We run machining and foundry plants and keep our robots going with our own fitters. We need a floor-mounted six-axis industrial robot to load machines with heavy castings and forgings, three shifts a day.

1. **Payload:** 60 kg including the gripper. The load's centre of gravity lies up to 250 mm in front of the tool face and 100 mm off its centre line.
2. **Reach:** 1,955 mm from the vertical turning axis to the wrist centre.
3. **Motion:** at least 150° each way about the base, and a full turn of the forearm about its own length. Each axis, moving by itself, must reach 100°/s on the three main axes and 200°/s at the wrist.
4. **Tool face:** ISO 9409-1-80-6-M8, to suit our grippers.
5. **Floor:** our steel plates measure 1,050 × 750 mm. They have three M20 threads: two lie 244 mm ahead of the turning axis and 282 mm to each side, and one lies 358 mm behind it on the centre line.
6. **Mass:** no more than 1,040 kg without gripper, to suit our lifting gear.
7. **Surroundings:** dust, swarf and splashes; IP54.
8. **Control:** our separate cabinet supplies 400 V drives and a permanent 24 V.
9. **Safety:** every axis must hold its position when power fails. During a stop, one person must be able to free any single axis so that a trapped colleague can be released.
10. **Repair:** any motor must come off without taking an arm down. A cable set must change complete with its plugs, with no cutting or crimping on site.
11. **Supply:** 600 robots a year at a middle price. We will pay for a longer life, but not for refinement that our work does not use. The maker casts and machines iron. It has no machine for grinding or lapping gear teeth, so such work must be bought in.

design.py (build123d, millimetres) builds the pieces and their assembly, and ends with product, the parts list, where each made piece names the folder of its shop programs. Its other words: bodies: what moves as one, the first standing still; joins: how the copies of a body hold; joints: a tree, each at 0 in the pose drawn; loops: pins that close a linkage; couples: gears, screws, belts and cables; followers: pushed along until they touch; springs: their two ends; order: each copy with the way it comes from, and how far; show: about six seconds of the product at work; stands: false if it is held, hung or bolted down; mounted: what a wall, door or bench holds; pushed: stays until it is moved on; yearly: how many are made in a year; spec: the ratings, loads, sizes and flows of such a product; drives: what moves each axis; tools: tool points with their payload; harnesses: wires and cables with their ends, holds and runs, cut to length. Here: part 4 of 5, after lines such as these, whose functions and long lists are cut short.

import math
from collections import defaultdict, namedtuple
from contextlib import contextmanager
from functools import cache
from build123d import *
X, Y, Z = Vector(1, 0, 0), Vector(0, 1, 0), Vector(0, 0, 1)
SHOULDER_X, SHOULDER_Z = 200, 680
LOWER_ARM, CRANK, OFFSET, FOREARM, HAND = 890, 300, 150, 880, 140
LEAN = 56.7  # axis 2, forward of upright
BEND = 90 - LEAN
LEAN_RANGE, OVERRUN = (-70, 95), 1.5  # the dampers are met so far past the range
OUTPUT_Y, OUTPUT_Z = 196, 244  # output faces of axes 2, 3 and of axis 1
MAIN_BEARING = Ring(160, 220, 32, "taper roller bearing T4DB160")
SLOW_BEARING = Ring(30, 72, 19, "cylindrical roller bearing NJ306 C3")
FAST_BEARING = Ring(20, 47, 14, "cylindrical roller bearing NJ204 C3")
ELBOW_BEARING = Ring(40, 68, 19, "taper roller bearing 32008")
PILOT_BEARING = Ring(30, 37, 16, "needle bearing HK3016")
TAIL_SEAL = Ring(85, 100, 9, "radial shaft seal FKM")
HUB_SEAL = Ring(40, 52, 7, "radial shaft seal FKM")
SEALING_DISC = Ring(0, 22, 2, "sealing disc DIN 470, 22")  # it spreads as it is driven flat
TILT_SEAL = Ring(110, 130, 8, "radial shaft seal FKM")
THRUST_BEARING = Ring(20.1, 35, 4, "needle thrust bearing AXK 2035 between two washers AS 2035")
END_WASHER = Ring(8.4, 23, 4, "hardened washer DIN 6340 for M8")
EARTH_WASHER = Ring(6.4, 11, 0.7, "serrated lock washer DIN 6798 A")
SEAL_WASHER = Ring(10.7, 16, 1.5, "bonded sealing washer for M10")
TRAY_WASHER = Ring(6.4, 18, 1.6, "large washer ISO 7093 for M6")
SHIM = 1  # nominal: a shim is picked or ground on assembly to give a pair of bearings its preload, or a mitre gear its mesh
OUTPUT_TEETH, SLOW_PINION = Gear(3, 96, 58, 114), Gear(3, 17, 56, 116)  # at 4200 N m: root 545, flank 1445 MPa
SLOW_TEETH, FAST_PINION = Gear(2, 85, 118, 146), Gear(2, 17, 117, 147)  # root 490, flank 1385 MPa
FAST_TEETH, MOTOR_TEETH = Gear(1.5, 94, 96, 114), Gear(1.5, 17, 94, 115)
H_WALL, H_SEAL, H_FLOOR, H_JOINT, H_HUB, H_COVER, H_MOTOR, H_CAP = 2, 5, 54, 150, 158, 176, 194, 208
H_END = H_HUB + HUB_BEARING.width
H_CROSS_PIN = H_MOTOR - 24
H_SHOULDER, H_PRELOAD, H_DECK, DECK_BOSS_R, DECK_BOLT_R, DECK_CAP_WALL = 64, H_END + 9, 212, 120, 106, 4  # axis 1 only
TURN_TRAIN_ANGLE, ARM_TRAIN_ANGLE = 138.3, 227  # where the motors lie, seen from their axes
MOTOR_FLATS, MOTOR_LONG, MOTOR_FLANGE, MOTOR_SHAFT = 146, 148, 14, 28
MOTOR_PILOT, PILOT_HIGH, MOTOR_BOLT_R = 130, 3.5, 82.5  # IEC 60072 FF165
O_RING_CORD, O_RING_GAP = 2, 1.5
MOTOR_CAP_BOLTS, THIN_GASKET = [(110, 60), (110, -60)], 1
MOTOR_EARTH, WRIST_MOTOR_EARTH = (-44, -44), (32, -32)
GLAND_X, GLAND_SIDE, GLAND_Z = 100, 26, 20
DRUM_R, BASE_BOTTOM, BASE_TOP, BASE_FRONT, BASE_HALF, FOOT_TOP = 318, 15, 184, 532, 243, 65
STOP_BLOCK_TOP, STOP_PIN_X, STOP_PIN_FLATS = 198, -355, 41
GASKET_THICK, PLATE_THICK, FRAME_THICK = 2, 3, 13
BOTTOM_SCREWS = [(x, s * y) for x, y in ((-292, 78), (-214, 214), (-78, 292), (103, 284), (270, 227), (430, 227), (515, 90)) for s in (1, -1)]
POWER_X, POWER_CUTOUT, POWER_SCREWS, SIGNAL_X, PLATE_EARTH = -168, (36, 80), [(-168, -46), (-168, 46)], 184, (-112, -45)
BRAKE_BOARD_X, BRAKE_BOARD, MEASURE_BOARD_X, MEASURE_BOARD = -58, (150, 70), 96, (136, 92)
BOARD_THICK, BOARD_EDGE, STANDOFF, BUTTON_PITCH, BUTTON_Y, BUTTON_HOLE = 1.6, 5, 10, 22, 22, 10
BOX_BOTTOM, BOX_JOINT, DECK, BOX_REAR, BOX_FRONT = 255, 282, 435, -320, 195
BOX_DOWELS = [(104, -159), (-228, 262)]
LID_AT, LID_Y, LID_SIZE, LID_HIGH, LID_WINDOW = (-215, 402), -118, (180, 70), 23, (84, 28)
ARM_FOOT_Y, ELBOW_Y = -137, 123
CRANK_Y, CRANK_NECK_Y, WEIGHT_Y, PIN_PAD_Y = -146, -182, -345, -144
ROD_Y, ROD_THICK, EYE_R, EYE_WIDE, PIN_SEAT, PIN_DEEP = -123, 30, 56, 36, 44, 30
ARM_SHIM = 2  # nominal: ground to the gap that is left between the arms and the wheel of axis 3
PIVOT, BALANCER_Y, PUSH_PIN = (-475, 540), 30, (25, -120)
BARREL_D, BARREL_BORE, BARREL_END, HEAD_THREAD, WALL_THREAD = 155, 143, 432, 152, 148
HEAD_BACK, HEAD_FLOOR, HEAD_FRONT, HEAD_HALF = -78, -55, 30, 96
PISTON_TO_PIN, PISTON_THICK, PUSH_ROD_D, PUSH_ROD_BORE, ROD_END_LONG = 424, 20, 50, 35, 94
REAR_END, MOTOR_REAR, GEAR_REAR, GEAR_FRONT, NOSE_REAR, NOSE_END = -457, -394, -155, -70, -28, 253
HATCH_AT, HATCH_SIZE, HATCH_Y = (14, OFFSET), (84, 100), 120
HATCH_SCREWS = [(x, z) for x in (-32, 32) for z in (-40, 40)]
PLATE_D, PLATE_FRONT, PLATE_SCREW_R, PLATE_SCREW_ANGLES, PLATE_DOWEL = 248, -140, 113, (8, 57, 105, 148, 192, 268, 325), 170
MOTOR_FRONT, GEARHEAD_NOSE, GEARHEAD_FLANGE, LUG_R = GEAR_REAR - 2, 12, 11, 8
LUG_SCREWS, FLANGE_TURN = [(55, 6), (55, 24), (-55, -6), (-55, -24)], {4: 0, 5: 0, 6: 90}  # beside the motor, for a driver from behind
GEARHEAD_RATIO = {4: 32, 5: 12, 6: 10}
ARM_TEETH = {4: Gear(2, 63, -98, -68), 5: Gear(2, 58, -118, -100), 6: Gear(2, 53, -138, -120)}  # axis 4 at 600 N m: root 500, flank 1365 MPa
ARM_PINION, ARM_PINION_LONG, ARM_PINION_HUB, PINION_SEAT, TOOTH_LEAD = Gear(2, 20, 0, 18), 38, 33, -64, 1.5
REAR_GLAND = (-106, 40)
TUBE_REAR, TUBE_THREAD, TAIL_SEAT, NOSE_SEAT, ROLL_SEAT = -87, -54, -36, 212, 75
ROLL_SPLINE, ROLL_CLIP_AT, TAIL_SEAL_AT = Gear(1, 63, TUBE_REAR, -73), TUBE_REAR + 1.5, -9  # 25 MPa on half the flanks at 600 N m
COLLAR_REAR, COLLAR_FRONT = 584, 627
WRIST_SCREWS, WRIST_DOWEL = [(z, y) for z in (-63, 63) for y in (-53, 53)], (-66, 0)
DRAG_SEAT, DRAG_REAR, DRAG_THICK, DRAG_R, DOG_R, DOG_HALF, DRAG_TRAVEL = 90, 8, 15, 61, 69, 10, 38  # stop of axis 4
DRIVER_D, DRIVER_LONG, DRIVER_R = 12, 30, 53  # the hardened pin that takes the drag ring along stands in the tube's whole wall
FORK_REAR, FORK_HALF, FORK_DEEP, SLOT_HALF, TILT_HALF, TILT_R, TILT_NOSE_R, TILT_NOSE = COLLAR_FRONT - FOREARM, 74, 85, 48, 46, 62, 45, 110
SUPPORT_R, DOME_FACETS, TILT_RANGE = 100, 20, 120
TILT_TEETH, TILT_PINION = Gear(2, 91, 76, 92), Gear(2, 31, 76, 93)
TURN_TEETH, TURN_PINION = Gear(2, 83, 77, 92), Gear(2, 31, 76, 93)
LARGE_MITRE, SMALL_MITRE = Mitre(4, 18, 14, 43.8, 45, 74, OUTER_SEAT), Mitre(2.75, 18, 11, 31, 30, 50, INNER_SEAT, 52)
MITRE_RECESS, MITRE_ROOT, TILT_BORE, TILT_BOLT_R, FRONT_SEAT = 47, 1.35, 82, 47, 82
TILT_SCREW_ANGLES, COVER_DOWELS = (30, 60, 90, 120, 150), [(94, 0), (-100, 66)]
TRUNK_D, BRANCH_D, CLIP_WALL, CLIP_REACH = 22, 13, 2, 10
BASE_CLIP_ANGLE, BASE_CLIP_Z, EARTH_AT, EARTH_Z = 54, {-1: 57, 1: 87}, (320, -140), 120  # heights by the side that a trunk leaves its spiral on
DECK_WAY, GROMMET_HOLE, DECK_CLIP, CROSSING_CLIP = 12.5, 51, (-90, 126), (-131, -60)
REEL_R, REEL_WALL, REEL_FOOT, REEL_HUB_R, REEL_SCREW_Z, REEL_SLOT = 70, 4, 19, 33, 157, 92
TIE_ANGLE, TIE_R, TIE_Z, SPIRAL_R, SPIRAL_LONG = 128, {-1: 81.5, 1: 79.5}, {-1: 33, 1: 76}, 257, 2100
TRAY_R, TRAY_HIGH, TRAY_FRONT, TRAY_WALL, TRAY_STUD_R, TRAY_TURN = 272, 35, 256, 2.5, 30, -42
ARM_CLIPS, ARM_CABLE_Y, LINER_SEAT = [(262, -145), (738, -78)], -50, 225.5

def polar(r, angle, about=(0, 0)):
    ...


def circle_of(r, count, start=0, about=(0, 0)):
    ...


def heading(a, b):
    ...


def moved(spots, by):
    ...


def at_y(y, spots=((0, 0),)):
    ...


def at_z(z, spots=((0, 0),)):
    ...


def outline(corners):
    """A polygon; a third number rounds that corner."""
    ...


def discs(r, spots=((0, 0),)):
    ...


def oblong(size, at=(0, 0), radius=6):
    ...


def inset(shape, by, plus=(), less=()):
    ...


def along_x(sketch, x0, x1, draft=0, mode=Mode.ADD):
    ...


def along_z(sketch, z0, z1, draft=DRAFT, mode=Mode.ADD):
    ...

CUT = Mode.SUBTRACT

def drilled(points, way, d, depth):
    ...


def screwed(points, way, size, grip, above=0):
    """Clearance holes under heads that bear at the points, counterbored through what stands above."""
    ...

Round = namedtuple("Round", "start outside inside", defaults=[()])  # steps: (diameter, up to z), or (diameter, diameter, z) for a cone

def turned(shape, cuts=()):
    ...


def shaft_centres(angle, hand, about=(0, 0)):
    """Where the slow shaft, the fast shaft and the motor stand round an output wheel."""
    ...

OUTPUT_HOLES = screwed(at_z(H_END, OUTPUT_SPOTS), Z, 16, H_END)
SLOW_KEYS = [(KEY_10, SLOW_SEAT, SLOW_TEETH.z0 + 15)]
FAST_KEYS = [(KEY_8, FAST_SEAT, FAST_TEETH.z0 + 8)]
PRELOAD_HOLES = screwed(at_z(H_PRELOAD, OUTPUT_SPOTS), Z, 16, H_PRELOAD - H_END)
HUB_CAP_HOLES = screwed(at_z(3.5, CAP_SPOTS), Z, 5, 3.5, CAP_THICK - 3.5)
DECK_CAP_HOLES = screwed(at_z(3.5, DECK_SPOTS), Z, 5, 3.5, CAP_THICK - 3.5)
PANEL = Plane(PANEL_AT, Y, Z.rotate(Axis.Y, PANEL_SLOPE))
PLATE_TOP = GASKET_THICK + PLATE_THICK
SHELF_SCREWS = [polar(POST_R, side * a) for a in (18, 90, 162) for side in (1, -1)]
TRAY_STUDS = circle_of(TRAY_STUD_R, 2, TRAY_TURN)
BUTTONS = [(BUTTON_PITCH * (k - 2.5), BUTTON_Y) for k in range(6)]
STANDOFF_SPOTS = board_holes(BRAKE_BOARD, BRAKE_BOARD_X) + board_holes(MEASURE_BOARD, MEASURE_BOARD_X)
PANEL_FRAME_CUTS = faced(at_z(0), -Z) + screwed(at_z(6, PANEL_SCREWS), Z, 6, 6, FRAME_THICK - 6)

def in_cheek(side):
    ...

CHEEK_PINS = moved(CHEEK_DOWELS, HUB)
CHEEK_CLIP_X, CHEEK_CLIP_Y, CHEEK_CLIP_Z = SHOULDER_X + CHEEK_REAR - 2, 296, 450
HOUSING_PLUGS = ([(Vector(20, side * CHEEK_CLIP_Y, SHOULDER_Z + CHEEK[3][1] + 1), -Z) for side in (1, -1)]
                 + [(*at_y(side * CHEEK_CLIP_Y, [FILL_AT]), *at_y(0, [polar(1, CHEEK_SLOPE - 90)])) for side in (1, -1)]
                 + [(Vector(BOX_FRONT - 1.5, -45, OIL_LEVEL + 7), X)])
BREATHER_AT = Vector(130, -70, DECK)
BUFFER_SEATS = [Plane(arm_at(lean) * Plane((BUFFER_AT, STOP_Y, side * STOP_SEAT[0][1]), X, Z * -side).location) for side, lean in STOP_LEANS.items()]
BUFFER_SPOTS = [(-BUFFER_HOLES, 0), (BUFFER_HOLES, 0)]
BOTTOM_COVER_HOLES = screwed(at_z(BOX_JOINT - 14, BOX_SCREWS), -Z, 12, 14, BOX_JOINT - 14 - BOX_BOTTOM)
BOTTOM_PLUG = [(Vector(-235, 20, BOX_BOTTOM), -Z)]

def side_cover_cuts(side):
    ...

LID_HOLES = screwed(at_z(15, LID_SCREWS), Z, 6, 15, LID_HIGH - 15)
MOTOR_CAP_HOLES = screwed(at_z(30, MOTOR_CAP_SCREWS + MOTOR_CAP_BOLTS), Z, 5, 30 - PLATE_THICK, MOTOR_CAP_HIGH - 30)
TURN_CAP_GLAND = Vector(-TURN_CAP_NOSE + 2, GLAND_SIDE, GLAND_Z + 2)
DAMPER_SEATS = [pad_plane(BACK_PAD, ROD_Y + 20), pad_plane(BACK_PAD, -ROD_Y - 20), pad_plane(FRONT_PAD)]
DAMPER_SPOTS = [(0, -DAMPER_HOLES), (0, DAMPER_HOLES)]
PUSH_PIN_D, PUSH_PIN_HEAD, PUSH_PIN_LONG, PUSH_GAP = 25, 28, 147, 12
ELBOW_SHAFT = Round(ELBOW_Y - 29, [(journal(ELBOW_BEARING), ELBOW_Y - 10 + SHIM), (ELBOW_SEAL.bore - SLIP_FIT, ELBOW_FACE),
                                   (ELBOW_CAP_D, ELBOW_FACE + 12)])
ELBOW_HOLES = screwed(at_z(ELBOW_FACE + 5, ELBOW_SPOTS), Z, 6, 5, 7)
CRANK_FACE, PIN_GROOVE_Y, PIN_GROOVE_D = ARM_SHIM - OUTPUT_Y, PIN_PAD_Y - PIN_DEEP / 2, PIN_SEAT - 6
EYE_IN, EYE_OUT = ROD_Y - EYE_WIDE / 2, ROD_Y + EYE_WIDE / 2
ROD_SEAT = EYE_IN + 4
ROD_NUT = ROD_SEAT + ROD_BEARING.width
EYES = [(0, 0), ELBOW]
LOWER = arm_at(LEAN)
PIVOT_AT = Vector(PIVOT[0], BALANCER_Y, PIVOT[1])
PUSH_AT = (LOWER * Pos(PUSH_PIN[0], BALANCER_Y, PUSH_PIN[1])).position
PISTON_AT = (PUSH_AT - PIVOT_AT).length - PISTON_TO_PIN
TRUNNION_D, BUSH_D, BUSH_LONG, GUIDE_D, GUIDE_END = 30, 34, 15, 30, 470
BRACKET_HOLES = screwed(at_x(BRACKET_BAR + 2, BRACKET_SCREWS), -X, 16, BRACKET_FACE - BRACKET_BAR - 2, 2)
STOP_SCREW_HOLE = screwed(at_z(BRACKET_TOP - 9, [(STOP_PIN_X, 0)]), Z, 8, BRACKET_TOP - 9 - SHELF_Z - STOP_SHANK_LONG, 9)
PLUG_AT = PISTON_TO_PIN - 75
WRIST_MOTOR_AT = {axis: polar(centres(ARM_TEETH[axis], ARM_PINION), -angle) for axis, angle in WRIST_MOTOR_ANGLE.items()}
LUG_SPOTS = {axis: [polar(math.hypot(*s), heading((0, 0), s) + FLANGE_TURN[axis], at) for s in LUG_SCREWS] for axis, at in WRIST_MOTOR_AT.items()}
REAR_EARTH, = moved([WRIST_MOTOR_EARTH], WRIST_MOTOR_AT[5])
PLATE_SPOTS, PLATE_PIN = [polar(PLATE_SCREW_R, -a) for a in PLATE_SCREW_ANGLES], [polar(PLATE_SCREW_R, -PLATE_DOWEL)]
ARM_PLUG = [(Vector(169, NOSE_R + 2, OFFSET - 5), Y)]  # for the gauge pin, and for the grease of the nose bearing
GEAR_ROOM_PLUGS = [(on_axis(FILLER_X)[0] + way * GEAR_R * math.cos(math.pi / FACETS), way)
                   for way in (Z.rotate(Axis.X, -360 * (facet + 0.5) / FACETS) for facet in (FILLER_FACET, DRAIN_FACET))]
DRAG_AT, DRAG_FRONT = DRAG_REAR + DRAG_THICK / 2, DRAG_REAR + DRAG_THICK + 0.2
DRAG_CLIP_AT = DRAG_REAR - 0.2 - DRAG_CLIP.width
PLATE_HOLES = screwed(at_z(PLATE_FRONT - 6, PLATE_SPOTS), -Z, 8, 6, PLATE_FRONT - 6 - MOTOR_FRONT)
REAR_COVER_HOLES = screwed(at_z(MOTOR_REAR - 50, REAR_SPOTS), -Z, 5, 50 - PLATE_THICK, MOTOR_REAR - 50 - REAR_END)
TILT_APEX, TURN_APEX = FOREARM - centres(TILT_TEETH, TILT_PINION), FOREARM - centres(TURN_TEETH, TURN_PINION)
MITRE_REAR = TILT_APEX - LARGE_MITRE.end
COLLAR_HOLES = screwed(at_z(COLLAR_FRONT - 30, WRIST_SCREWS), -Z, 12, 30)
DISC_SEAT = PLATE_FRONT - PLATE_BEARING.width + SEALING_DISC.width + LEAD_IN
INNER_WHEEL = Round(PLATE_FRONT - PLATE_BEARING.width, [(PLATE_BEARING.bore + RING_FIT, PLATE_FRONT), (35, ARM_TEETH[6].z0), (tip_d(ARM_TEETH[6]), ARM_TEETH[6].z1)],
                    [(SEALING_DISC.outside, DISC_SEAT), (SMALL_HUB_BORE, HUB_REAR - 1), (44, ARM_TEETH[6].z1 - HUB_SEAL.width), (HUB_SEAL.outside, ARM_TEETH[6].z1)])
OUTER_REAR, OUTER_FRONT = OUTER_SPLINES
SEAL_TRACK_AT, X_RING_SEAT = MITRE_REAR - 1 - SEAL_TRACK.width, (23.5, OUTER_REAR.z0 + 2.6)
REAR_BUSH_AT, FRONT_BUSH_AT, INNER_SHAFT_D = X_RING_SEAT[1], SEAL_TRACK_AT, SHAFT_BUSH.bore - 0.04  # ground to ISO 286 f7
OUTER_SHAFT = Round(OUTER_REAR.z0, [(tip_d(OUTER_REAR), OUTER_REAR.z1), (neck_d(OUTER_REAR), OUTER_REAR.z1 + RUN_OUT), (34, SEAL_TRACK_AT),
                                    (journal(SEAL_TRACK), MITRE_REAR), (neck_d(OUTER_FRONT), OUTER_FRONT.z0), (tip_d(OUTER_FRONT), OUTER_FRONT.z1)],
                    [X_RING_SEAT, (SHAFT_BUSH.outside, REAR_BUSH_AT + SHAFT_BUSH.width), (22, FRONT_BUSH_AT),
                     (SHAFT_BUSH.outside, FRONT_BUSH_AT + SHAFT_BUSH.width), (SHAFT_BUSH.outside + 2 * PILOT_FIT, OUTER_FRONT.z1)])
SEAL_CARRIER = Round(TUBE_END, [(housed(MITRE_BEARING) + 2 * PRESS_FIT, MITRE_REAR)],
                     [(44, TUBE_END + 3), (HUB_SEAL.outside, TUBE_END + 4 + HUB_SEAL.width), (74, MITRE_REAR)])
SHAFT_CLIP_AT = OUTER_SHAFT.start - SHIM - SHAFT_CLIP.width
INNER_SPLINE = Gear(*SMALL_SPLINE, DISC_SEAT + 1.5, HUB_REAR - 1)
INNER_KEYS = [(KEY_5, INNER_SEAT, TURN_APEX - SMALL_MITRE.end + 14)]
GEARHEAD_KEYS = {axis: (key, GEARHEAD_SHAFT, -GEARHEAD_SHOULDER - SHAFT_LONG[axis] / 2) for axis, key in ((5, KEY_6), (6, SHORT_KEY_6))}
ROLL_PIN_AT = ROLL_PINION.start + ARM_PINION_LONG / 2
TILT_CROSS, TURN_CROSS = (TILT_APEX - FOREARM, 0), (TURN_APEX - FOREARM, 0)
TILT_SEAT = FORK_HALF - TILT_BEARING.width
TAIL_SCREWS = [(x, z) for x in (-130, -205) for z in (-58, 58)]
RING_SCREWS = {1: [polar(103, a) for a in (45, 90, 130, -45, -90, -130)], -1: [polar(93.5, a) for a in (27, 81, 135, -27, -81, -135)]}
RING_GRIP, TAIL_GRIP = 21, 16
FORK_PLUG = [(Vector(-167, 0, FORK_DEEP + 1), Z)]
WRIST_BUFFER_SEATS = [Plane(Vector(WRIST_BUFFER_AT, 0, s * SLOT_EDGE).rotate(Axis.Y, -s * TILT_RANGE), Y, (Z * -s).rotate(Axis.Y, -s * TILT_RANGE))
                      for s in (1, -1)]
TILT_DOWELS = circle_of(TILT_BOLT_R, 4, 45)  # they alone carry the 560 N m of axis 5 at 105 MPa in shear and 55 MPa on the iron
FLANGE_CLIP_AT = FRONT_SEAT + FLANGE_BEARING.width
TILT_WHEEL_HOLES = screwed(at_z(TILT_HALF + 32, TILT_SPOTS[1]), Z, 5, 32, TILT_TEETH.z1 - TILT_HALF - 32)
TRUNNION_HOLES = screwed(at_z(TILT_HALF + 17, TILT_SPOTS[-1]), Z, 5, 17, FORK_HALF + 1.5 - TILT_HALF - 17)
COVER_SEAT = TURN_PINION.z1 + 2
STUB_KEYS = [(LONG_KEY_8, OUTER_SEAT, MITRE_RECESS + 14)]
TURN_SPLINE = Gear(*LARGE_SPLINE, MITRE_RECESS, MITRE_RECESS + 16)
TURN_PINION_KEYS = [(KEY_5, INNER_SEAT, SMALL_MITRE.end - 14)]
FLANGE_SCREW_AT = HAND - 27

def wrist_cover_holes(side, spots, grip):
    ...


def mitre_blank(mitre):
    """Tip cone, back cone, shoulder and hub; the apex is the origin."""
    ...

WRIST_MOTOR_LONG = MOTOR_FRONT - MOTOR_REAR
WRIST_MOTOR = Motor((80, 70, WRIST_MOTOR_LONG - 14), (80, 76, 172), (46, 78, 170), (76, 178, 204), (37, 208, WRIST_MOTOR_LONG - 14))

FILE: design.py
def make_cable_clip(d):
    """A rubber-lined P-clip: the cable lies along x, the screw's eye toward -y."""
    with BuildPart() as clip:
        along_z(oblong((16, d / 2 + CLIP_REACH + 8), (0, -(d / 2 + CLIP_REACH + 8) / 2), 3), 0, CLIP_WALL, 0)
        along_x(discs(d / 2 + CLIP_WALL, [(0, clip_height(d))]), -7.5, 7.5)
        along_x(discs(d / 2, [(0, clip_height(d))]), -9, 9, 0, CUT)
        along_z(discs(3.3, [(0, -d / 2 - CLIP_REACH)]), 0, CLIP_WALL, 0, CUT)
    return clip.part


def clip_height(d):
    return d / 2 + CLIP_WALL + 0.2


def make_power_socket():
    with BuildPart() as socket:
        along_z(inset(oblong((44, 102)), 0, less=[discs(1.7, moved(POWER_SCREWS, (-POWER_X, 0)))]), 0, 4, 0)
        along_z(oblong((POWER_CUTOUT[0] - 0.6, POWER_CUTOUT[1] - 0.6), radius=3), -22, FRAME_THICK - 1, 0)
        along_z(oblong((POWER_CUTOUT[0] - 6, POWER_CUTOUT[1] - 6), radius=2), 3, FRAME_THICK, 0, CUT)
    return socket.part


def make_signal_socket():
    return turned(Round(-14, [(16, 0), (22, 3), (15, FRAME_THICK - 1)], [(0, 4), (11, FRAME_THICK - 1)]))


def make_button():
    """Its thin web lets the plunger down onto the board's switch."""
    rim, tip = BUTTON_HOLE / 2, 5.3 - STANDOFF
    with BuildPart() as button:
        revolve(Plane.XZ * outline([(0, tip), (2, tip), (2, 1.4), (rim - 0.8, 1.4), (rim - 0.8, -PLATE_THICK - 1), (rim, -PLATE_THICK - 1),
                                    (rim + 0.75, -PLATE_THICK), (rim, -PLATE_THICK), (rim, 0), (7, 0), (7, 2), (3, 2), (3, 6), (0, 6)]), Axis.Z)
    return button.part


def make_nut(thread, flats, high):
    with BuildPart() as nut:
        with BuildSketch():
            RegularPolygon(flats / 2, 6, major_radius=False)
            Circle(thread / 2, mode=CUT)
        extrude(amount=high)
    return nut.part


# ======== Fitting: each copy gets its place, its body and its step
# The inner rings of the main and tilt bearings are warmed, and slide onto their seats without force.
PLACES, BODIES, JOINS, JOINTS, LOOPS, COUPLES = defaultdict(list), defaultdict(list), [], [], [], []
BENCH = [[]]  # the steps of the robot, and of each group that is being built aside


def copy(piece, place, body):
    PLACES[piece].append(place)
    name = f"{piece}-{len(PLACES[piece])}"
    BODIES[body].append(name)
    return name


def step(names, way, travel=120):
    BENCH[-1].append({"put": names, "from": way, "travel": travel} if BENCH[-1] else {"put": names})


def put(piece, place, body, way=Z, travel=120, into=None, join="press"):
    name = copy(piece, place, body)
    step([name], way, travel)
    if into:
        JOINS.append([name, into, join])
    return name


def coming(piece):
    """The name that the next copy of a piece will have."""
    return f"{piece}-{len(PLACES[piece]) + 1}"


@contextmanager
def group(name, way=Z, travel=300):
    BENCH.append([])
    yield
    steps = BENCH.pop()
    BENCH[-1].append({"group": name, "steps": steps})
    step(["@" + name], way, travel)


def up(place):
    return Plane(place).z_dir


def lifted(place, z):
    return place * Pos(0, 0, z)


def screws(place, cuts, size, length, body):
    """Cap screws in the holes of screwed()."""
    heads = [place * Plane(p, z_dir=cuts[0].way).location for p in cuts[0].points]
    step([copy(f"Screw M{size}x{length}", head, body) for head in heads], up(heads[0]), length + 8)


def screws_at(place, spots, size, length, body):
    screws(place, drilled(at_z(0, spots), Z, size, 0), size, length, body)


def dowels(piece, places, body, into, travel=30):
    names = [copy(piece, p, body) for p in places]
    step(names, up(places[0]), travel)
    JOINS.extend([n, into, "press"] for n in names)


def bearing(piece, place, outer, inner, way, seat=None, shaft=None, travel=45):
    rings = [copy(piece + " outer ring", place, outer), copy(piece + " inner ring", place, inner)]
    step(rings, way, travel)
    JOINS.extend([ring, mate, "press"] for ring, mate in zip(rings, (seat, shaft)) if mate)


def key_in(shaft, place, seat, body):
    key, d, z = seat
    put(f"Key {key.width}x{key.length}", place * Pos(d / 2 - key.sunk, 0, z), body, Plane(place).x_dir, 8, shaft)


def hinge(name, on, moves, place, travel=None):
    JOINTS.append({"name": name, "type": "hinge", "on": on, "moves": moves, "at": place.position, "axis": up(place), **({"range": travel} if travel else {})})


def sliding_spline(hub, shaft, place, spline):
    tooth = place * Rot(0, 0, 180 / spline.teeth) * Pos(spline.module * spline.teeth / 2, 0, (spline.z0 + spline.z1) / 2)
    LOOPS.append({"between": [hub, shaft], "type": "slot", "at": tooth.position, "axis": Plane(tooth).x_dir, "along": up(place)})


def mesh(follows, drive, ratio, *between, **more):
    COUPLES.append({"follows": follows, "drive": drive, "ratio": ratio, "between": between, **more})


def phase(driver, turn, driven, a, b):
    """How far a gear at b is turned to mesh with the one at a."""
    line = heading(a, b)
    return line + 180 + 180 / driven.teeth + (line - turn) * driver.teeth / driven.teeth


def oil_plugs(place, plugs, body):
    for point, way in plugs:
        seat = place * Plane(point - way, z_dir=way).location
        put("Oil plug", seat, body, up(seat), 15)


def earth_screw(place, body, length=12):
    """Its serrated washer bites through the paint."""
    put("Earth lock washer", place, body, up(place), 20)
    screws_at(lifted(place, EARTH_WASHER.width), [(0, 0)], 6, length, body)


def clip(piece, d, place, body, *path):
    name = copy(piece, place, body)
    BENCH[-1].append({"put": [name], "path": path or [up(place) * 12]})
    screws_at(lifted(place, CLIP_WALL), [(0, -d / 2 - CLIP_REACH)], 6, 10, body)
    return {"by": name, "at": lifted(place, clip_height(d)).position, "along": Plane(place).x_dir}


def gland(thread, place, body, wall=None):
    name = put(f"Cable gland M{thread}", place, body, up(place), 15)
    if wall:
        put(f"Gland nut M{thread}", lifted(place, -wall - 3.5), body, -up(place), 15)
    return {"by": name, "at": lifted(place, 5 if wall else -5).position, "along": up(place)}


WORLD, FLIP = Location(), Rot(180, 0, 0)
TO_Y, TO_X = {1: Rot(-90, 0, 0), -1: Rot(90, 0, 0)}, Plane((0, 0, 0), Z, X).location  # lay a round piece's z along y, -y or x
SHOULDER = Pos(SHOULDER_X, 0, SHOULDER_Z)
UPPER = LOWER * Pos(LOWER_ARM, 0, 0) * Rot(0, 90 + BEND, 0)
PARALLEL = SHOULDER * Rot(0, LEAN + BEND - 90, 0)
ROD = Pos(lifted(PARALLEL, CRANK).position - SHOULDER.position) * LOWER
SPINDLE = lifted(UPPER, OFFSET) * TO_X
WRIST = UPPER * Pos(FOREARM, 0, OFFSET)
BALANCER = Plane(PIVOT_AT, Y, PUSH_AT - PIVOT_AT).location
Train = namedtuple("Train", "place angle hand joint output motor_turn wheel_turn", defaults=[0])
TRAINS = {1: Train(Pos(0, 0, OUTPUT_Z), TURN_TRAIN_ANGLE, 1, "axis 1", "base", 180),
          2: Train(lifted(SHOULDER * TO_Y[1], OUTPUT_Y), -ARM_TRAIN_ANGLE, 1, "axis 2", "lower arm", 135, LEAN - 90),
          3: Train(lifted(SHOULDER * TO_Y[-1], OUTPUT_Y), ARM_TRAIN_ANGLE, -1, "crank", "parallel arm", -135)}
HOLDS, MOTOR_PLACE, MOTOR_CASE = {}, {}, {}
SPIRAL_SIDE = {4: 1, 1: -1}  # the trunk of axes 4 to 6 lies on the shelf and leaves toward +y, that of axes 1 to 3 in the tray and toward -y
HOUSING = "Gearbox housing-1"


def wheel_place(axis):
    return TRAINS[axis].place * Rot(0, 0, TRAINS[axis].wheel_turn)


def train_places(axis):
    """The slow shaft, the fast shaft and the motor's pinion of a train, turned into mesh."""
    train = TRAINS[axis]
    slow, fast, motor = shaft_centres(train.angle, train.hand)
    slow_turn = phase(OUTPUT_TEETH, train.wheel_turn, SLOW_PINION, (0, 0), slow)
    fast_turn = phase(SLOW_TEETH, slow_turn, FAST_PINION, slow, fast)
    motor_turn = phase(FAST_TEETH, fast_turn, MOTOR_TEETH, fast, motor)
    return [train.place * Pos(*at) * Rot(0, 0, turn) for at, turn in ((slow, slow_turn), (fast, fast_turn), (motor, motor_turn), (motor, train.motor_turn))]


def fit_wheel_bearing(axis, wall, motor_side, way):
    piece, h = ("Hub bearing", H_HUB) if motor_side else ("Main bearing", H_FLOOR - MAIN_BEARING.width)
    bearing(piece, lifted(TRAINS[axis].place, h), "frame", TRAINS[axis].output, way, wall, f"Output wheel-{axis}", 90)


def fit_wall_bearings(axis, wall, motor_side):
    train, (slow, fast, _, _) = TRAINS[axis], train_places(axis)
    way = up(train.place) * (-1 if motor_side else 1)
    if axis > 1:
        if not motor_side:
            put("Main seal", lifted(train.place, H_SEAL), "frame", way, 60, wall)
        fit_wheel_bearing(axis, wall, motor_side, way)
    for kind, ring, place in (("Slow", SLOW_BEARING, slow), ("Fast", FAST_BEARING, fast)):
        bearing(kind + " bearing", lifted(place, H_JOINT if motor_side else H_FLOOR - ring.width), "frame", f"{kind.lower()} shaft {axis}", way, wall,
                f"{kind} shaft-{axis}")


def fit_turn_bearings(cover):
    """Both taper bearings of axis 1 go in from outside, each with its seal behind it."""
    place = TRAINS[1].place
    fit_wheel_bearing(1, cover, False, -Z)
    put("Seal sleeve", place, "base", -Z, 60, "Output wheel-1")
    put("Base seal", lifted(place, H_SEAL), "frame", -Z, 60, cover)
    fit_wheel_bearing(1, HOUSING, True, Z)
    put("Hub shim", lifted(place, H_END), "base", Z, 40)
    put("Main seal", lifted(place, H_DECK - 4) * FLIP, "frame", Z, 40, HOUSING)


def fit_hub_shim(axis, way):
    put("Hub shim", lifted(TRAINS[axis].place, H_HUB - SHIM), TRAINS[axis].output, way, 130)


def fit_lay_shaft(axis, kind, way):
    place, body = train_places(axis)[kind == "Fast"], f"{kind.lower()} shaft {axis}"
    with group(body, way, 160):
        shaft = put(kind + " shaft", place, body)
        key_in(shaft, place, (SLOW_KEYS if kind == "Slow" else FAST_KEYS)[0], body)
        put(kind + " wheel", place, body, up(place) * (1 if kind == "Slow" else -1), 70, shaft)
    hinge(body, "frame", body, lifted(place, H_FLOOR))


def fit_base():
    with group("base"):
        put("Base", WORLD, "base")
        earth_screw(Pos(*EARTH_AT, EARTH_Z) * FLIP, "base", 10)
        put("Cable liner", WORLD, "base")


def close_base():
    """The robot is built on a stand that is open underneath: the shelf goes on under the upper spiral, the bottom plate under the lower."""
    for number, side in SPIRAL_SIDE.items():
        seat = Rot(0, 0, side * BASE_CLIP_ANGLE) * Plane((SPIRAL_R, 0, BASE_CLIP_Z[side]), -Y, -Z).location
        if side < 0:
            put("Cable shelf", Pos(0, 0, BASE_CLIP_Z[side]), "base", -Z)
            screws(WORLD, drilled(at_z(BASE_CLIP_Z[side], SHELF_SCREWS), -Z, 6, 0), 6, 10, "base")
        HOLDS[f"base {number}"] = clip("Trunk clip", TRUNK_D, seat, "base")
    inside = Pos(0, 0, BASE_BOTTOM - GASKET_THICK)
    put("Bottom gasket", inside, "base", -Z)
    with group("bottom plate", -Z, 120):
        plate = put("Bottom plate", lifted(inside, -2), "base")
        for stud in TRAY_STUDS:
            put("Tray stud", inside * Pos(*stud, -2), "base", -Z, 20, plate)
        put("Cable tray", inside * Rot(0, 0, TRAY_TURN), "base")
        for piece, z in (("Tray washer", TRAY_WALL), ("Nut M6", TRAY_WALL + TRAY_WASHER.width)):
            step([copy(piece, inside * Pos(*stud, z), "base") for stud in TRAY_STUDS], Z, 20)
    screws_at(lifted(inside, -2) * FLIP, BOTTOM_SCREWS, 6, 12, "base")


def fit_panel():
    panel = PANEL.location
    top = lifted(panel, PLATE_TOP)
    put("Panel gasket", panel, "base", PANEL.z_dir)
    with group("connector panel", PANEL.z_dir, 100):
        plate = put("Connector plate", lifted(panel, GASKET_THICK), "base")
        earth = top * Pos(*PLATE_EARTH) * FLIP
        for piece, places, join in (("Standoff", [top * Pos(*s) * FLIP for s in STANDOFF_SPOTS], "press"), ("Earth stud", [earth], "press"),
                                    ("Button", [top * Pos(BRAKE_BOARD_X + x, y) for x, y in BUTTONS], "snap")):
            names = [copy(piece, p, "base") for p in places]
            step(names, PANEL.z_dir, 20)
            JOINS.extend([n, plate, join] for n in names)
        put("Earth lock washer", lifted(earth, PLATE_THICK), "base", -PANEL.z_dir, 20)
        put("Nut M6", lifted(earth, PLATE_THICK + EARTH_WASHER.width), "base", -PANEL.z_dir, 20)
        put("Power socket", top * Pos(POWER_X, 0), "base", PANEL.z_dir)
        screws_at(lifted(top, 4), POWER_SCREWS, 3, 12, "base")
        step([copy("Nut M3", panel * Pos(*s, GASKET_THICK - 2.4), "base") for s in POWER_SCREWS], -PANEL.z_dir, 30)
        put("Signal socket", top * Pos(SIGNAL_X, 0), "base", PANEL.z_dir)
        put("Gland nut M16", panel * Pos(SIGNAL_X, 0, GASKET_THICK - 3.5), "base", -PANEL.z_dir)
        put("Brake release board", top * Pos(BRAKE_BOARD_X, 0, -STANDOFF - BOARD_THICK), "base", -PANEL.z_dir)
        put("Measurement board", top * Pos(MEASURE_BOARD_X, 0, -STANDOFF) * FLIP, "base", -PANEL.z_dir)
        screws_at(lifted(top, -STANDOFF - BOARD_THICK) * FLIP, STANDOFF_SPOTS, 3, 6, "base")
    put("Panel frame", top, "base", PANEL.z_dir)
    screws(top, PANEL_FRAME_CUTS[1:], 6, 20, "base")


def fit_gearbox():
    with group("gearbox unit"):
        put("Gearbox housing", WORLD, "frame")
        fit_wall_bearings(1, HOUSING, True)
        fit_lay_shaft(1, "Slow", -Z)
        fit_lay_shaft(1, "Fast", -Z)
        put("Output wheel", TRAINS[1].place, "base", -Z, 180)
        dowels("Dowel 10x24", [Pos(*s, BOX_JOINT + 12) * FLIP for s in BOX_DOWELS], "frame", HOUSING)
        with group("bottom cover", -Z):
            fit_wall_bearings(1, put("Bottom cover", WORLD, "frame"), False)
        screws(WORLD, BOTTOM_COVER_HOLES, 12, 35, "frame")
        fit_turn_bearings("Bottom cover-1")
        put("Centring sleeve", TRAINS[1].place, "base", -Z, 60, "Output wheel-1")
        for axis, side, cover in ((2, 1, "Left cover"), (3, -1, "Right cover")):
            fit_wall_bearings(axis, HOUSING, False)
            put("Output wheel", wheel_place(axis), TRAINS[axis].output, Y * side, 180)
            fit_lay_shaft(axis, "Fast", Y * side)
            fit_lay_shaft(axis, "Slow", Y * side)
            fit_hub_shim(axis, Y * side)
            dowels("Dowel 10x24", [Pos(p) * TO_Y[side] for p in in_cheek(side)(H_JOINT - 12, CHEEK_PINS)], "frame", HOUSING)
            with group(cover.lower(), Y * side):
                fit_wall_bearings(axis, put(cover, WORLD, "frame"), True)
            screws(WORLD, side_cover_cuts(side)[-2:], 10, 30, "frame")
        oil_plugs(WORLD, HOUSING_PLUGS + BOTTOM_PLUG, "frame")
        put("Breather", Pos(BREATHER_AT), "frame", Z, 15)
        for seat in BUFFER_SEATS:
            put("Shoulder damper", seat.location, "frame", seat.z_dir, 30)
            screws_at(lifted(seat.location, 5), BUFFER_SPOTS, 6, 16, "frame")
        lid = Pos(LID_AT[0], LID_Y, LID_AT[1]) * TO_Y[-1]
        put("Inspection lid", lid, "frame", -Y)
        screws(lid, LID_HOLES, 6, 25, "frame")
        HOLDS["deck"] = clip("Trunk clip", TRUNK_D, Pos(*DECK_CLIP, DECK), "frame")
        HOLDS["crossing"] = clip("Branch clip", BRANCH_D, Pos(*CROSSING_CLIP, DECK) * Rot(0, 0, -90), "frame")
        for axis, side in ((2, 1), (3, -1)):
            HOLDS[f"cheek {axis}"] = clip("Branch clip", BRANCH_D, Plane((CHEEK_CLIP_X, side * CHEEK_CLIP_Y, CHEEK_CLIP_Z), Y, -X).location, "frame")
        with group("bracket", -X):
            put("Balancer bracket", WORLD, "frame")
            put("Stop pin", Pos(STOP_PIN_X, 0) * Rot(0, 0, 90), "frame", -Z)
            screws(WORLD, STOP_SCREW_HOLE, 8, 45, "frame")
        screws(WORLD, BRACKET_HOLES, 16, 90, "frame")
    close_deck()
    hinge("axis 1", "base", "frame", lifted(TRAINS[1].place, H_FLOOR), [-165, 165])


def close_deck():
    place, seat = TRAINS[1].place, lifted(TRAINS[1].place, H_DECK)
    put("Preload ring", place, "base", Z, 40)
    screws(place, PRELOAD_HOLES, 16, 240, "base")
    with group("deck cap", Z, 330):
        cap = put("Deck cap", seat, "frame")
        put("Cable tube", WORLD, "frame", -Z, 30, cap)
        grommet = put("Grommet", seat, "frame", Z, 20, cap, "snap")
    screws(seat, DECK_CAP_HOLES, 5, 12, "frame")
    reel = put("Cable reel", WORLD, "frame", -Z, 180)
    for way in (X, -X):
        screw = copy("Screw M5x8", Plane(way * REEL_HUB_R + Z * REEL_SCREW_Z, z_dir=way).location, "frame")
        BENCH[-1].append({"put": [screw], "path": [way * 60, -Z * 180]})
    for number, side in SPIRAL_SIDE.items():
        HOLDS[f"hub {number}"] = {"by": grommet, "at": (seat * Pos(0, -side * DECK_WAY, 7)).position, "along": Z}
        HOLDS[f"reel {number}"] = {"tie": reel, "at": (*polar(TIE_R[side], side * TIE_ANGLE), TIE_Z[side]), "along": Y.rotate(Axis.Z, side * TIE_ANGLE)}


def close_hub(axis):
    place, body = TRAINS[axis].place, TRAINS[axis].output
    put("Centring sleeve", place, body, up(place), 230, f"Output wheel-{axis}")
    screws(wheel_place(axis), OUTPUT_HOLES, 16, 220, body)
    seat = lifted(place, H_CAP)
    with group(f"hub cap {axis}", up(place), 60):
        put("Hub cap", seat, "frame")
        put("Cap O-ring", lifted(seat, -5.5), "frame", -up(place), 20)
    screws(seat, HUB_CAP_HOLES, 5, 10, "frame")


def fit_rod_pin(place, body, casting, side):
    """The dog of a set screw stands in its groove."""
    put("Rod pin", place * TO_Y[1], body, Y, 40, casting)
    screw = place * Plane((side * PIN_GROOVE_D / 2, PIN_GROOVE_Y, 0), Y, X * side).location
    put("Set screw", screw, body, up(screw), 45)


def fit_main_motor(axis):
    _, _, pinion, case = train_places(axis)
    rotor, way = f"motor {axis}", up(case)
    MOTOR_CASE[axis] = coming("Main motor case")
    put("Motor O-ring", lifted(case, H_MOTOR - PILOT_HIGH - O_RING_GAP / 2), "frame", way, 20)
    with group(rotor, way, 130):
        step([copy("Main motor " + part, lifted(case, H_MOTOR), "frame") for part in ("case", "stator", "brake", "resolver")]
             + [copy("Main motor rotor", lifted(pinion, H_MOTOR), rotor)], way)
        gear = put("Motor pinion", pinion, rotor, -way, 50, f"Main motor rotor-{axis}")
        put("Dowel 6x40", pinion * Pos(-20, 0, H_CROSS_PIN) * TO_X, rotor, Plane(pinion).x_dir, 40, gear)
    screws_at(lifted(case, H_MOTOR + MOTOR_FLANGE), circle_of(MOTOR_BOLT_R, 4, 45), 10, 30, "frame")
    rear = MOTOR_PLACE[axis] = lifted(case, H_MOTOR + MOTOR_LONG)
    floor = lifted(rear, THIN_GASKET)
    put("Main motor gasket", rear, "frame", way, 30)
    if axis == 1:
        put("Turn cap floor", floor, "frame", way, 30)
    else:
        with group(f"cap floor {axis}", way, 40):
            put("Arm cap floor", floor, "frame")
            HOLDS[f"cap {axis}"] = gland(25, floor * Pos(GLAND_X, 0) * FLIP, "frame", PLATE_THICK)
    earth_screw(floor * Pos(*MOTOR_EARTH, PLATE_THICK), "frame")
    put("Turn cap gasket" if axis == 1 else "Arm cap gasket", lifted(floor, PLATE_THICK), "frame", way, 30)
    hinge(rotor, "frame", rotor, lifted(pinion, H_MOTOR))
    sense = -1 if axis == 2 else 1  # the wheel of axis 1 stands still, and that of axis 3 faces the other way
    mesh(f"slow shaft {axis}", TRAINS[axis].joint, sense * OUTPUT_TEETH.teeth / SLOW_PINION.teeth, f"Slow shaft-{axis}", f"Output wheel-{axis}")
    mesh(f"fast shaft {axis}", f"slow shaft {axis}", -SLOW_TEETH.teeth / FAST_PINION.teeth, f"Fast shaft-{axis}", f"Slow wheel-{axis}")
    mesh(rotor, f"fast shaft {axis}", -FAST_TEETH.teeth / MOTOR_TEETH.teeth, gear, f"Fast wheel-{axis}")


def fit_arms():
    with group("lower and parallel arm", Z.rotate(Axis.Y, 20), 500):
        arm = put("Lower arm", LOWER, "lower arm")
        put("Pin spacer", lifted(Pos(PUSH_AT) * TO_Y[1], -PUSH_GAP), "lower arm", -up(BALANCER), 250)
        eye = [copy("Rod end", lifted(BALANCER, PISTON_AT + PISTON_TO_PIN), "piston"), copy("Rod end ball", Pos(PUSH_AT) * TO_Y[1], "lower arm")]
        step(eye, -up(BALANCER), 250)
        JOINS.append([put("Balancer pin", LOWER * Pos(at_y(0, [PUSH_PIN])[0]) * TO_Y[1], "lower arm", Y, 160, arm), eye[1], "press"])
        put("Rod lock nut", lifted(BALANCER, PISTON_AT + PLUG_AT + 15), "piston", -up(BALANCER), 60)
        for seat in DAMPER_SEATS:
            put("Damper", LOWER * seat.location, "lower arm", up(LOWER * seat.location), 30)
            screws_at(lifted(LOWER * seat.location, 3), DAMPER_SPOTS, 6, 12, "lower arm")
        for name, (x, z) in zip(("foot", "head"), ARM_CLIPS):
            HOLDS[name] = clip("Trunk clip", TRUNK_D, LOWER * Pos(x, ARM_CABLE_Y, z) * Rot(0, 0, 180), "lower arm")
        for k, side in enumerate((1, -1), 1):
            elbow = UPPER * TO_Y[side]
            bearing("Elbow bearing", lifted(elbow, ELBOW_SHAFT.start), "lower arm", "upper arm", Y * side, arm, f"Elbow shaft-{k}")
            put("Elbow seal", lifted(elbow, ELBOW_Y - 1) * FLIP, "lower arm", Y * side, 20, arm)
        axle = PARALLEL * TO_Y[1]
        bearing("Crank bearing", lifted(axle, ARM_FOOT_Y), "lower arm", "parallel arm", -Y, arm, "Crank journal-1")
        with group("parallel arm", -Y, 100):
            crank = put("Parallel arm", PARALLEL, "parallel arm")
            stub = put("Crank journal", axle, "parallel arm", Y, 40, crank)
            put("V-ring", lifted(axle, PIN_PAD_Y), "parallel arm", Y, 40, stub)
            fit_rod_pin(lifted(PARALLEL, CRANK), "parallel arm", crank, 1)
    put("Arm shim", lifted(TRAINS[3].place, -ARM_SHIM), "parallel arm", X, 300)
    for axis in (2, 3):
        close_hub(axis)
    hinge("axis 2", "frame", "lower arm", lifted(TRAINS[2].place, H_FLOOR), [lean - LEAN for lean in LEAN_RANGE])
    hinge("crank", "frame", "parallel arm", lifted(SHOULDER * TO_Y[1], -OUTPUT_Y - H_FLOOR))

def fit_gear_motor(axis):
    unit, at = {4: "Roll motor", 5: "Tilt motor", 6: "Wrist motor"}[axis], WRIST_MOTOR_AT[axis]
    rotor, carrier, way = f"motor {axis}", f"gearhead {axis}", up(SPINDLE)
    shaft = SPINDLE * Pos(*at) * Rot(0, 0, phase(ARM_TEETH[axis], 0, ARM_PINION, (0, 0), at))
    face = SPINDLE * Pos(*at, MOTOR_FRONT)
    case, output = face * FLIP, lifted(shaft, MOTOR_FRONT) * FLIP
    put("Gearhead O-ring", lifted(face, GEARHEAD_NOSE + O_RING_GAP / 2), "upper arm", -way, 30)
    with group(rotor, -way, 130):
        fixed = [copy(f"{unit} {part}", case, "upper arm") for part in ("case", "stator", "brake", "resolver")]
        fixed.append(copy(unit + " flange", face * Rot(0, 0, FLANGE_TURN[axis]) * FLIP, "upper arm"))
        moving = [copy(unit + " rotor", case, rotor), copy(unit + " short" * (axis == 6) + " planet carrier", output, carrier)]
        step(fixed + moving, way)
        if axis == 4:
            pinion = put("Roll pinion", shaft, carrier, way, 50, moving[1])
            put("Dowel 6x32", shaft * Pos(-16, 0, ROLL_PIN_AT) * TO_X, carrier, Plane(shaft).x_dir, 40, pinion)
        else:
            key_in(moving[1], output, GEARHEAD_KEYS[axis], carrier)
            seat = lifted(shaft, ARM_TEETH[6].z0) if axis == 6 else lifted(shaft, ARM_TEETH[5].z1) * FLIP
            pinion = put("Short arm pinion" if axis == 6 else "Arm pinion", seat, carrier, way, 50, moving[1])
    screws(SPINDLE, screwed(at_z(MOTOR_FRONT - GEARHEAD_FLANGE, LUG_SPOTS[axis]), -Z, 8, GEARHEAD_FLANGE), 8, 20, "upper arm")
    MOTOR_PLACE[axis], MOTOR_CASE[axis] = lifted(case, WRIST_MOTOR_LONG), fixed[0]
    hinge(carrier, "upper arm", carrier, lifted(shaft, MOTOR_FRONT))
    hinge(rotor, "upper arm", rotor, lifted(shaft, MOTOR_FRONT - WRIST_MOTOR.room[1]))
    joint, wheel = {4: ("axis 4", "Roll wheel-1"), 5: ("outer wheel", "Outer shaft wheel-1"), 6: ("inner wheel", "Inner shaft wheel-1")}[axis]
    mesh(carrier, joint, -ARM_TEETH[axis].teeth / ARM_PINION.teeth, pinion, wheel)
    mesh(rotor, carrier, GEARHEAD_RATIO[axis], *moving, unit=True)


def fit_upper_arm():
    ahead = up(SPINDLE)
    with group("upper arm", Plane(UPPER).z_dir, 400):
        housing = put("Arm housing", UPPER, "upper arm")
        put("Drag ring", lifted(SPINDLE, DRAG_REAR), "drag ring", ahead, 280)
        bearing("Nose bearing", lifted(SPINDLE, NOSE_SEAT), "upper arm", "forearm", ahead, housing, "Forearm tube-1")
        put("Nose seal", lifted(SPINDLE, NOSE_END - 1) * FLIP, "upper arm", ahead, 30, housing)
        with group("forearm tube", ahead, 360):
            tube = put("Forearm tube", SPINDLE, "forearm")
            dowels("Dowel 12x30", [lifted(lifted(SPINDLE, DRAG_AT) * TO_Y[-1], DRIVER_R - DRIVER_LONG)], "forearm", tube)
            put("Hub seal", lifted(SPINDLE, TUBE_REAR + HUB_SEAL.width) * FLIP, "forearm", -ahead, 20, tube)
        put("Drag snap ring", lifted(SPINDLE, DRAG_CLIP_AT), "forearm", -ahead, 170, tube, "snap")
        put("Tail seal", lifted(SPINDLE, TAIL_SEAL_AT + TAIL_SEAL.width) * FLIP, "upper arm", -ahead, 170, housing)  # over a fitting sleeve
        bearing("Tail bearing", lifted(SPINDLE, TAIL_SEAT), "upper arm", "forearm", -ahead, housing, tube, 130)
        bearing("Pinion bearing", SPINDLE * Pos(*WRIST_MOTOR_AT[4], PINION_SEAT), "upper arm", "gearhead 4", -ahead, housing, "Roll pinion-1", 100)
        put("Lock nut KM16", lifted(SPINDLE, TAIL_SEAT) * FLIP, "forearm", -ahead)
        wheel = put("Roll wheel", SPINDLE, "forearm", -ahead, 110, tube)
        put("Roll snap ring", lifted(SPINDLE, ROLL_CLIP_AT), "forearm", -ahead, 80, tube, "snap")
        bearing("Wheel bearing", lifted(SPINDLE, ARM_TEETH[4].z0), "forearm", "outer wheel", -ahead, wheel, "Outer shaft wheel-1")
        put("Outer shaft wheel", SPINDLE, "outer wheel", -ahead)
        dowels("Dowel 6x16", [SPINDLE * Pos(*PLATE_PIN[0], PLATE_FRONT + 8) * FLIP], "upper arm", housing)
        with group("motor plate", -ahead, 100):
            plate = put("Motor plate", SPINDLE, "upper arm")
            bearing("Plate bearing", lifted(SPINDLE, INNER_WHEEL.start), "upper arm", "inner wheel", ahead, plate, "Inner shaft wheel-1")
            with group("inner wheel", ahead, 40):
                wheel = put("Inner shaft wheel", SPINDLE, "inner wheel")
                put("Sealing disc", lifted(SPINDLE, DISC_SEAT - SEALING_DISC.width), "inner wheel", -ahead, 20, wheel)
                put("Hub seal", lifted(SPINDLE, ARM_TEETH[6].z1 - HUB_SEAL.width), "inner wheel", ahead, 20, wheel)
        screws(SPINDLE, PLATE_HOLES, 8, 20, "upper arm")
        for axis in WRIST_MOTOR_AT:  # each goes in by itself, its brake released, and is turned into mesh
            fit_gear_motor(axis)
        floor = lifted(SPINDLE, MOTOR_REAR - THIN_GASKET - PLATE_THICK)
        step([copy("Wrist motor gasket", floor * Pos(*at, PLATE_THICK), "upper arm") for at in WRIST_MOTOR_AT.values()], -ahead, 30)
        with group("rear cover floor", -ahead, 40):
            put("Rear cover floor", floor, "upper arm")
            HOLDS["rear"] = gland(32, floor * Pos(*REAR_GLAND, PLATE_THICK), "upper arm", PLATE_THICK)
        earth_screw(floor * Pos(*REAR_EARTH) * FLIP, "upper arm")
        put("Rear cover gasket", lifted(floor, -THIN_GASKET), "upper arm", -ahead, 30)
        hatch = UPPER * Pos(at_y(HATCH_Y, [HATCH_AT])[0]) * TO_Y[1]
        put("Roll stop", lifted(hatch, -HATCH_Y), "upper arm", Y)
        put("Hatch gasket", hatch, "upper arm", Y)
        put("Arm hatch", lifted(hatch, GASKET_THICK), "upper arm", Y)
        screws_at(lifted(hatch, PLATE_TOP), HATCH_SCREWS, 6, 12, "upper arm")
        oil_plugs(UPPER, ARM_PLUG + GEAR_ROOM_PLUGS, "upper arm")
        fit_rod_pin(UPPER * Pos(-CRANK, 0), "upper arm", housing, -1)
        fit_wrist()
    for side in (1, -1):
        with group(coming("Elbow shaft").lower(), Y * side, 120):
            put("Elbow shaft", UPPER * TO_Y[side], "upper arm")
            put("Elbow shim", lifted(UPPER * TO_Y[side], ELBOW_SHAFT.start + ELBOW_BEARING.width), "upper arm", -Y * side, 25)
        screws(UPPER * TO_Y[side], ELBOW_HOLES, 6, 16, "upper arm")
    hinge("axis 3", "lower arm", "upper arm", UPPER * TO_Y[1], [-60 - BEND, 65 - BEND])
    hinge("axis 4", "upper arm", "forearm", SPINDLE, [-200, 200])
    hinge("drag ring", "forearm", "drag ring", lifted(SPINDLE, DRAG_AT), [-DRAG_TRAVEL, DRAG_TRAVEL])


def fit_tie_rod():
    eyes = [(ROD * Pos(x, 0, z) * TO_Y[1], body) for (x, z), body in zip(EYES, ("parallel arm", "upper arm"))]
    with group("tie rod", Y, 45):
        rod = put("Tie rod", ROD, "tie rod")
        for k, (eye, body) in enumerate(eyes, 1):
            bearing("Rod bearing", lifted(eye, ROD_SEAT), "tie rod", body, Y, rod, f"Rod pin-{k}")
            put("Rod seal", lifted(eye, EYE_IN), "tie rod", -Y, 15, rod)
    for eye, body in eyes:
        put("Lock nut KM6", lifted(eye, ROD_NUT), body, Y, 20)
        put("Eye cap", eye, "tie rod", Y, 20, rod)
    hinge("rod eye", "parallel arm", "tie rod", lifted(eyes[0][0], ROD_Y))


def fit_wrist():
    ahead, left, right, hand = up(SPINDLE), WRIST * TO_Y[1], WRIST * TO_Y[-1], WRIST * TO_X
    tilt_cross, turn_cross = WRIST * Pos(*TILT_CROSS) * TO_Y[1], WRIST * Pos(*TURN_CROSS) * TO_Y[-1]
    with group("wrist", ahead, 800):
        fork = put("Wrist fork", WRIST, "forearm")
        for seat in WRIST_BUFFER_SEATS:
            put("Wrist damper", WRIST * seat.location, "forearm", up(WRIST * seat.location), 20)
        for name, place, way, size, mitre, bear, pinion, seat in (
                ("turn pinion", turn_cross, -Y, "Small", SMALL_MITRE, "Cross bearing", "Turn pinion", TURN_PINION_KEYS[0]),
                ("tilt pinion", tilt_cross, Y, "Large", LARGE_MITRE, "Mitre bearing", "Tilt pinion", STUB_KEYS[0])):
            with group(name, way, 100):
                gear = put(size + " mitre gear", place, name)
                put(bear.replace("bearing", "shim"), lifted(place, mitre.shoulder - SHIM), name, way, 40)
                bearing(bear, lifted(place, mitre.shoulder), "forearm", name, way, fork, gear)
            if mitre is SMALL_MITRE:
                put("Cross circlip", lifted(place, mitre.end), "forearm", way, 30, fork, "snap")
            with group(name + " shaft", way, 70):
                key_in(put(pinion, place, name, into=gear), place, seat, name)
            if mitre is SMALL_MITRE:  # through the seat of the tilt pinion's bearing, while that is empty
                toe = lifted(place, mitre_blank(mitre).start) * FLIP
                put("End washer", toe, name, -way, 100)
                put("End screw with thread lock", lifted(toe, END_WASHER.width), name, -way, 100)
            hinge(name, "forearm", name, lifted(place, mitre.shoulder))
        with group("drive shafts", -ahead, 130):
            shaft = put("Outer shaft", SPINDLE, "outer shaft")
            for z, way in ((REAR_BUSH_AT, -ahead), (FRONT_BUSH_AT, ahead)):
                put("Shaft bush", lifted(SPINDLE, z), "outer shaft", way, 60, shaft)
            put("Seal track", lifted(SPINDLE, SEAL_TRACK_AT), "outer shaft", ahead, 60, shaft)
            with group("seal carrier", ahead, 60):
                carrier = put("Seal carrier", SPINDLE, "forearm", into=fork)
                put("Hub seal", lifted(SPINDLE, SEAL_CARRIER.inside[0][1]), "forearm", ahead, 20, carrier)
            apex = lifted(SPINDLE, TILT_APEX) * FLIP
            with group("input gear", ahead, 50):
                gear = put("Splined mitre gear", apex, "outer shaft", into=shaft)
                put("Mitre shim", lifted(apex, LARGE_MITRE.shoulder - SHIM), "outer shaft", -ahead, 40)
                bearing("Mitre bearing", lifted(apex, LARGE_MITRE.shoulder), "forearm", "outer shaft", -ahead, fork, gear)
                put("Thrust bearing", lifted(apex, MITRE_RECESS - THRUST_BEARING.width), "outer shaft", ahead, 40)
                bearing("Pilot bearing", lifted(apex, MITRE_RECESS - THRUST_BEARING.width - 0.5 - PILOT_BEARING.width), "outer shaft", "inner shaft", ahead,
                        gear, coming("Small mitre gear"))
            with group("inner shaft", ahead, 900):
                shaft = put("Inner shaft", SPINDLE, "inner shaft")
                key_in(shaft, SPINDLE, INNER_KEYS[0], "inner shaft")
                put("Small mitre gear", lifted(SPINDLE, TURN_APEX) * FLIP, "inner shaft", ahead, 50, shaft)
                put("Shaft shim", lifted(SPINDLE, TURN_APEX - SMALL_MITRE.end - SHIM), "inner shaft", -ahead, 880)
            put("Shaft X-ring", lifted(SPINDLE, (OUTER_SHAFT.start + X_RING_SEAT[1]) / 2), "outer shaft", -ahead, 45)
            put("Shaft shim", lifted(SPINDLE, OUTER_SHAFT.start - SHIM), "inner shaft", -ahead, 45)
            put("Shaft circlip", lifted(SPINDLE, SHAFT_CLIP_AT), "inner shaft", -ahead, 45, shaft, "snap")
        with group("tilting housing", ahead, 200):
            housing = put("Tilt housing", WRIST, "hand")
            gear = coming("Large mitre gear")
            with group("flange gear"):
                put("Large mitre gear", hand, "flange")
                put("Flange nut", hand, "flange", -ahead, 30, gear)
                put("Mitre shim", lifted(hand, LARGE_MITRE.shoulder - SHIM), "flange", ahead, 40)
            BENCH[-1][-1] = {"put": ["@flange gear"], "path": [-ahead * 40.5, Y * 100]}
            bearing("Flange bearing", lifted(hand, LARGE_MITRE.shoulder), "hand", "flange", ahead, housing, gear, 70)
            put("Flange spacer", hand, "hand", ahead)
            bearing("Flange bearing", lifted(hand, FRONT_SEAT), "hand", "flange", ahead, housing, "Tool flange-1")
            put("Flange circlip", lifted(hand, FLANGE_CLIP_AT), "hand", ahead, 20, housing, "snap")
            put("Flange seal", lifted(hand, TILT_NOSE - 0.5) * FLIP, "hand", ahead, 20, housing)
            with group("tool flange", ahead, 80):
                flange = put("Tool flange", hand, "flange", into=gear)
                put("Flange shim", lifted(hand, LARGE_MITRE.end), "flange", -ahead, 35)
                key_in(flange, hand, STUB_KEYS[0], "flange")
            put("Sealing washer", lifted(hand, FLANGE_SCREW_AT), "flange", ahead, 40)
            screws_at(lifted(hand, FLANGE_SCREW_AT + SEAL_WASHER.width), [(0, 0)], 10, 80, "flange")
        for place, way, shaft in ((left, Y, "Tilt wheel-1"), (right, -Y, "Support trunnion-1")):
            put("Tilt seal", lifted(place, TILT_SEAT - TILT_SEAL.width - 1), "forearm", way, 40, fork)
            bearing("Tilt bearing", lifted(place, TILT_SEAT), "forearm", "hand", way, fork, shaft)
        with group("tilt wheel", Y, 120):
            put("Tilt wheel", left, "hand")
            put("Tilt shim", lifted(left, FORK_HALF), "hand", -Y, 40)
        dowels("Dowel 6x20", [left * Pos(*spot, TILT_HALF - 9) for spot in TILT_DOWELS], "hand", housing, 60)
        screws(left, TILT_WHEEL_HOLES, 5, 40, "hand")
        with group("support trunnion", -Y, 80):
            trunnion = put("Support trunnion", right, "hand")
            bearing("Idler bearing", lifted(right, LARGE_MITRE.shoulder), "hand", "idler", Y, trunnion, coming("Splined mitre gear"))
            put("Mitre shim", lifted(right, LARGE_MITRE.shoulder - SHIM), "idler", Y, 40)
            put("Splined mitre gear", right, "idler", Y)
        screws(right, TRUNNION_HOLES, 5, 25, "hand")
        with group("turn wheel", -Y, 50):
            wheel = put("Turn wheel", right, "turn wheel")
            bearing("Cover bearing", lifted(right, COVER_SEAT), "forearm", "turn wheel", -Y, shaft=wheel)
        dowels("Dowel 6x16", [WRIST * Pos(p) * TO_Y[-1] for p in at_y(8 - FORK_HALF, COVER_DOWELS)], "forearm", fork)
        for side, cover in ((1, "Gear side cover"), (-1, "Support side cover")):
            put(cover, WRIST, "forearm", Y * side)
            for spots, grip in ((RING_SCREWS[side], RING_GRIP), (TAIL_SCREWS, TAIL_GRIP)):
                screws(WRIST, wrist_cover_holes(side, spots, grip), 5, grip + 9, "forearm")
        oil_plugs(WRIST, FORK_PLUG, "forearm")
        dowels("Dowel 10x24", [SPINDLE * Pos(*WRIST_DOWEL, COLLAR_FRONT + 12) * FLIP], "forearm", fork)
    for point in COLLAR_HOLES[0].points:  # each screw comes in from the side of the tube
        head = SPINDLE * Pos(point) * FLIP
        BENCH[-1].append({"put": [copy("Screw M12x50", head, "forearm")], "path": [-ahead * 66, head.position - lifted(SPINDLE, point.Z).position]})
    hinge("axis 5", "forearm", "hand", left, [-TILT_RANGE, TILT_RANGE])
    hinge("axis 6", "hand", "flange", lifted(hand, FRONT_SEAT), [-400, 400])
    hinge("idler", "hand", "idler", lifted(right, LARGE_MITRE.shoulder))
    hinge("turn wheel", "forearm", "turn wheel", lifted(right, COVER_SEAT))
    for which, spline, seat in (("outer", OUTER_REAR, ARM_TEETH[4].z0), ("inner", INNER_SPLINE, INNER_WHEEL.start)):
        hinge(which + " shaft", "forearm", which + " shaft", lifted(SPINDLE, MITRE_REAR))
        hinge(which + " wheel", "upper arm", which + " wheel", lifted(SPINDLE, seat))
        sliding_spline(which + " wheel", which + " shaft", SPINDLE, spline)
    sliding_spline("idler", "turn wheel", right, TURN_SPLINE)
    mesh("tilt pinion", "axis 5", -TILT_TEETH.teeth / TILT_PINION.teeth, "Tilt pinion-1", "Tilt wheel-1")
    mesh("outer shaft", "tilt pinion", 1, "Splined mitre gear-1", "Large mitre gear-1")
    mesh("idler", "axis 6", -1, "Splined mitre gear-2", "Large mitre gear-2")
    mesh("turn pinion", "turn wheel", -TURN_TEETH.teeth / TURN_PINION.teeth, "Turn pinion-1", "Turn wheel-1")
    mesh("inner shaft", "turn pinion", 1, "Small mitre gear-2", "Small mitre gear-1")


def fit_balancer():
    ahead, piston = up(BALANCER), lifted(BALANCER, PISTON_AT)
    with group("balancer", -ahead, 760):
        head = put("Balancer head", BALANCER, "cylinder")
        for side in (1, -1):
            put("Trunnion bush", lifted(Pos(PIVOT_AT) * TO_Y[side], HEAD_HALF - BUSH_LONG), "cylinder", Y * side, 25, head)
        guide = put("Guide tube", BALANCER, "cylinder", ahead, 120, head)
        put("Guide bush", BALANCER, "cylinder", ahead, 40, guide)
        put("Balancer barrel", BALANCER, "cylinder", ahead, 500)
        for spring in ("Outer spring", "Inner spring"):  # they go in free, and a press holds the piston down for the end wall
            put(spring, lifted(BALANCER, HEAD_FLOOR), "cylinder", ahead, 550)
        with group("piston", ahead, 200):
            rod = put("Push rod", piston, "piston")
            put("Piston", piston, "piston", -ahead, 30, rod)
            put("Rod plug", piston, "piston", ahead, 40, rod)
        with group("end wall", ahead, 320):
            put("End wall", BALANCER, "cylinder")
            ring = put("Guide ring", BALANCER, "cylinder", -ahead, 50)
            put("Clamp ring", lifted(BALANCER, BARREL_END + 8), "cylinder", ahead, 15, ring, "snap")
    for side in (1, -1):
        put("Trunnion pin", Pos(PIVOT_AT) * TO_Y[side], "frame", Y * side, 60, "Balancer bracket-1")
    hinge("trunnion", "frame", "cylinder", Pos(PIVOT_AT) * TO_Y[1])
    JOINTS.append({"name": "stroke", "type": "slide", "on": "cylinder", "moves": "piston", "at": lifted(BALANCER, BARREL_END).position, "axis": ahead})


def fit_motor_covers():
    caps, rear = {axis: lifted(MOTOR_PLACE[axis], 2 * THIN_GASKET) for axis in TRAINS}, lifted(SPINDLE, -2 * THIN_GASKET)
    with group("turn motor cap", Z, 50):
        put("Turn motor cap", caps[1], "frame")
        HOLDS["cap 1"] = gland(25, caps[1] * Plane(TURN_CAP_GLAND, z_dir=-X).location, "frame")
    for axis in (2, 3):
        put("Arm motor cap", caps[axis], "frame", up(caps[axis]), 50)
    for cap in caps.values():
        screws(cap, MOTOR_CAP_HOLES, 5, 40, "frame")
        step([copy("Nut M5", cap * Pos(*s, -THIN_GASKET) * FLIP, "frame") for s in MOTOR_CAP_BOLTS], -up(cap), 15)
    put("Rear cover", rear, "upper arm", -up(SPINDLE))
    screws(rear, REAR_COVER_HOLES, 5, 60, "upper arm")


fit_base()
fit_gearbox()
for number in TRAINS:
    fit_main_motor(number)
fit_arms()
fit_upper_arm()
fit_tie_rod()
fit_balancer()
fit_motor_covers()
fit_panel()
close_base()
AXES = [f"axis {number}" for number in range(1, 7)]
for joint in JOINTS:
    if joint["name"] in AXES:
        joint["after"] = {other: 0 for other in AXES if other != joint["name"]}
    if joint["name"] == "axis 2":  # the controller keeps the sum of axes 2 and 3 between -30 and 135: with axis 3 at 40, axis 2 has all its range
        joint["after"]["axis 3"] = round(40 - BEND, 1)
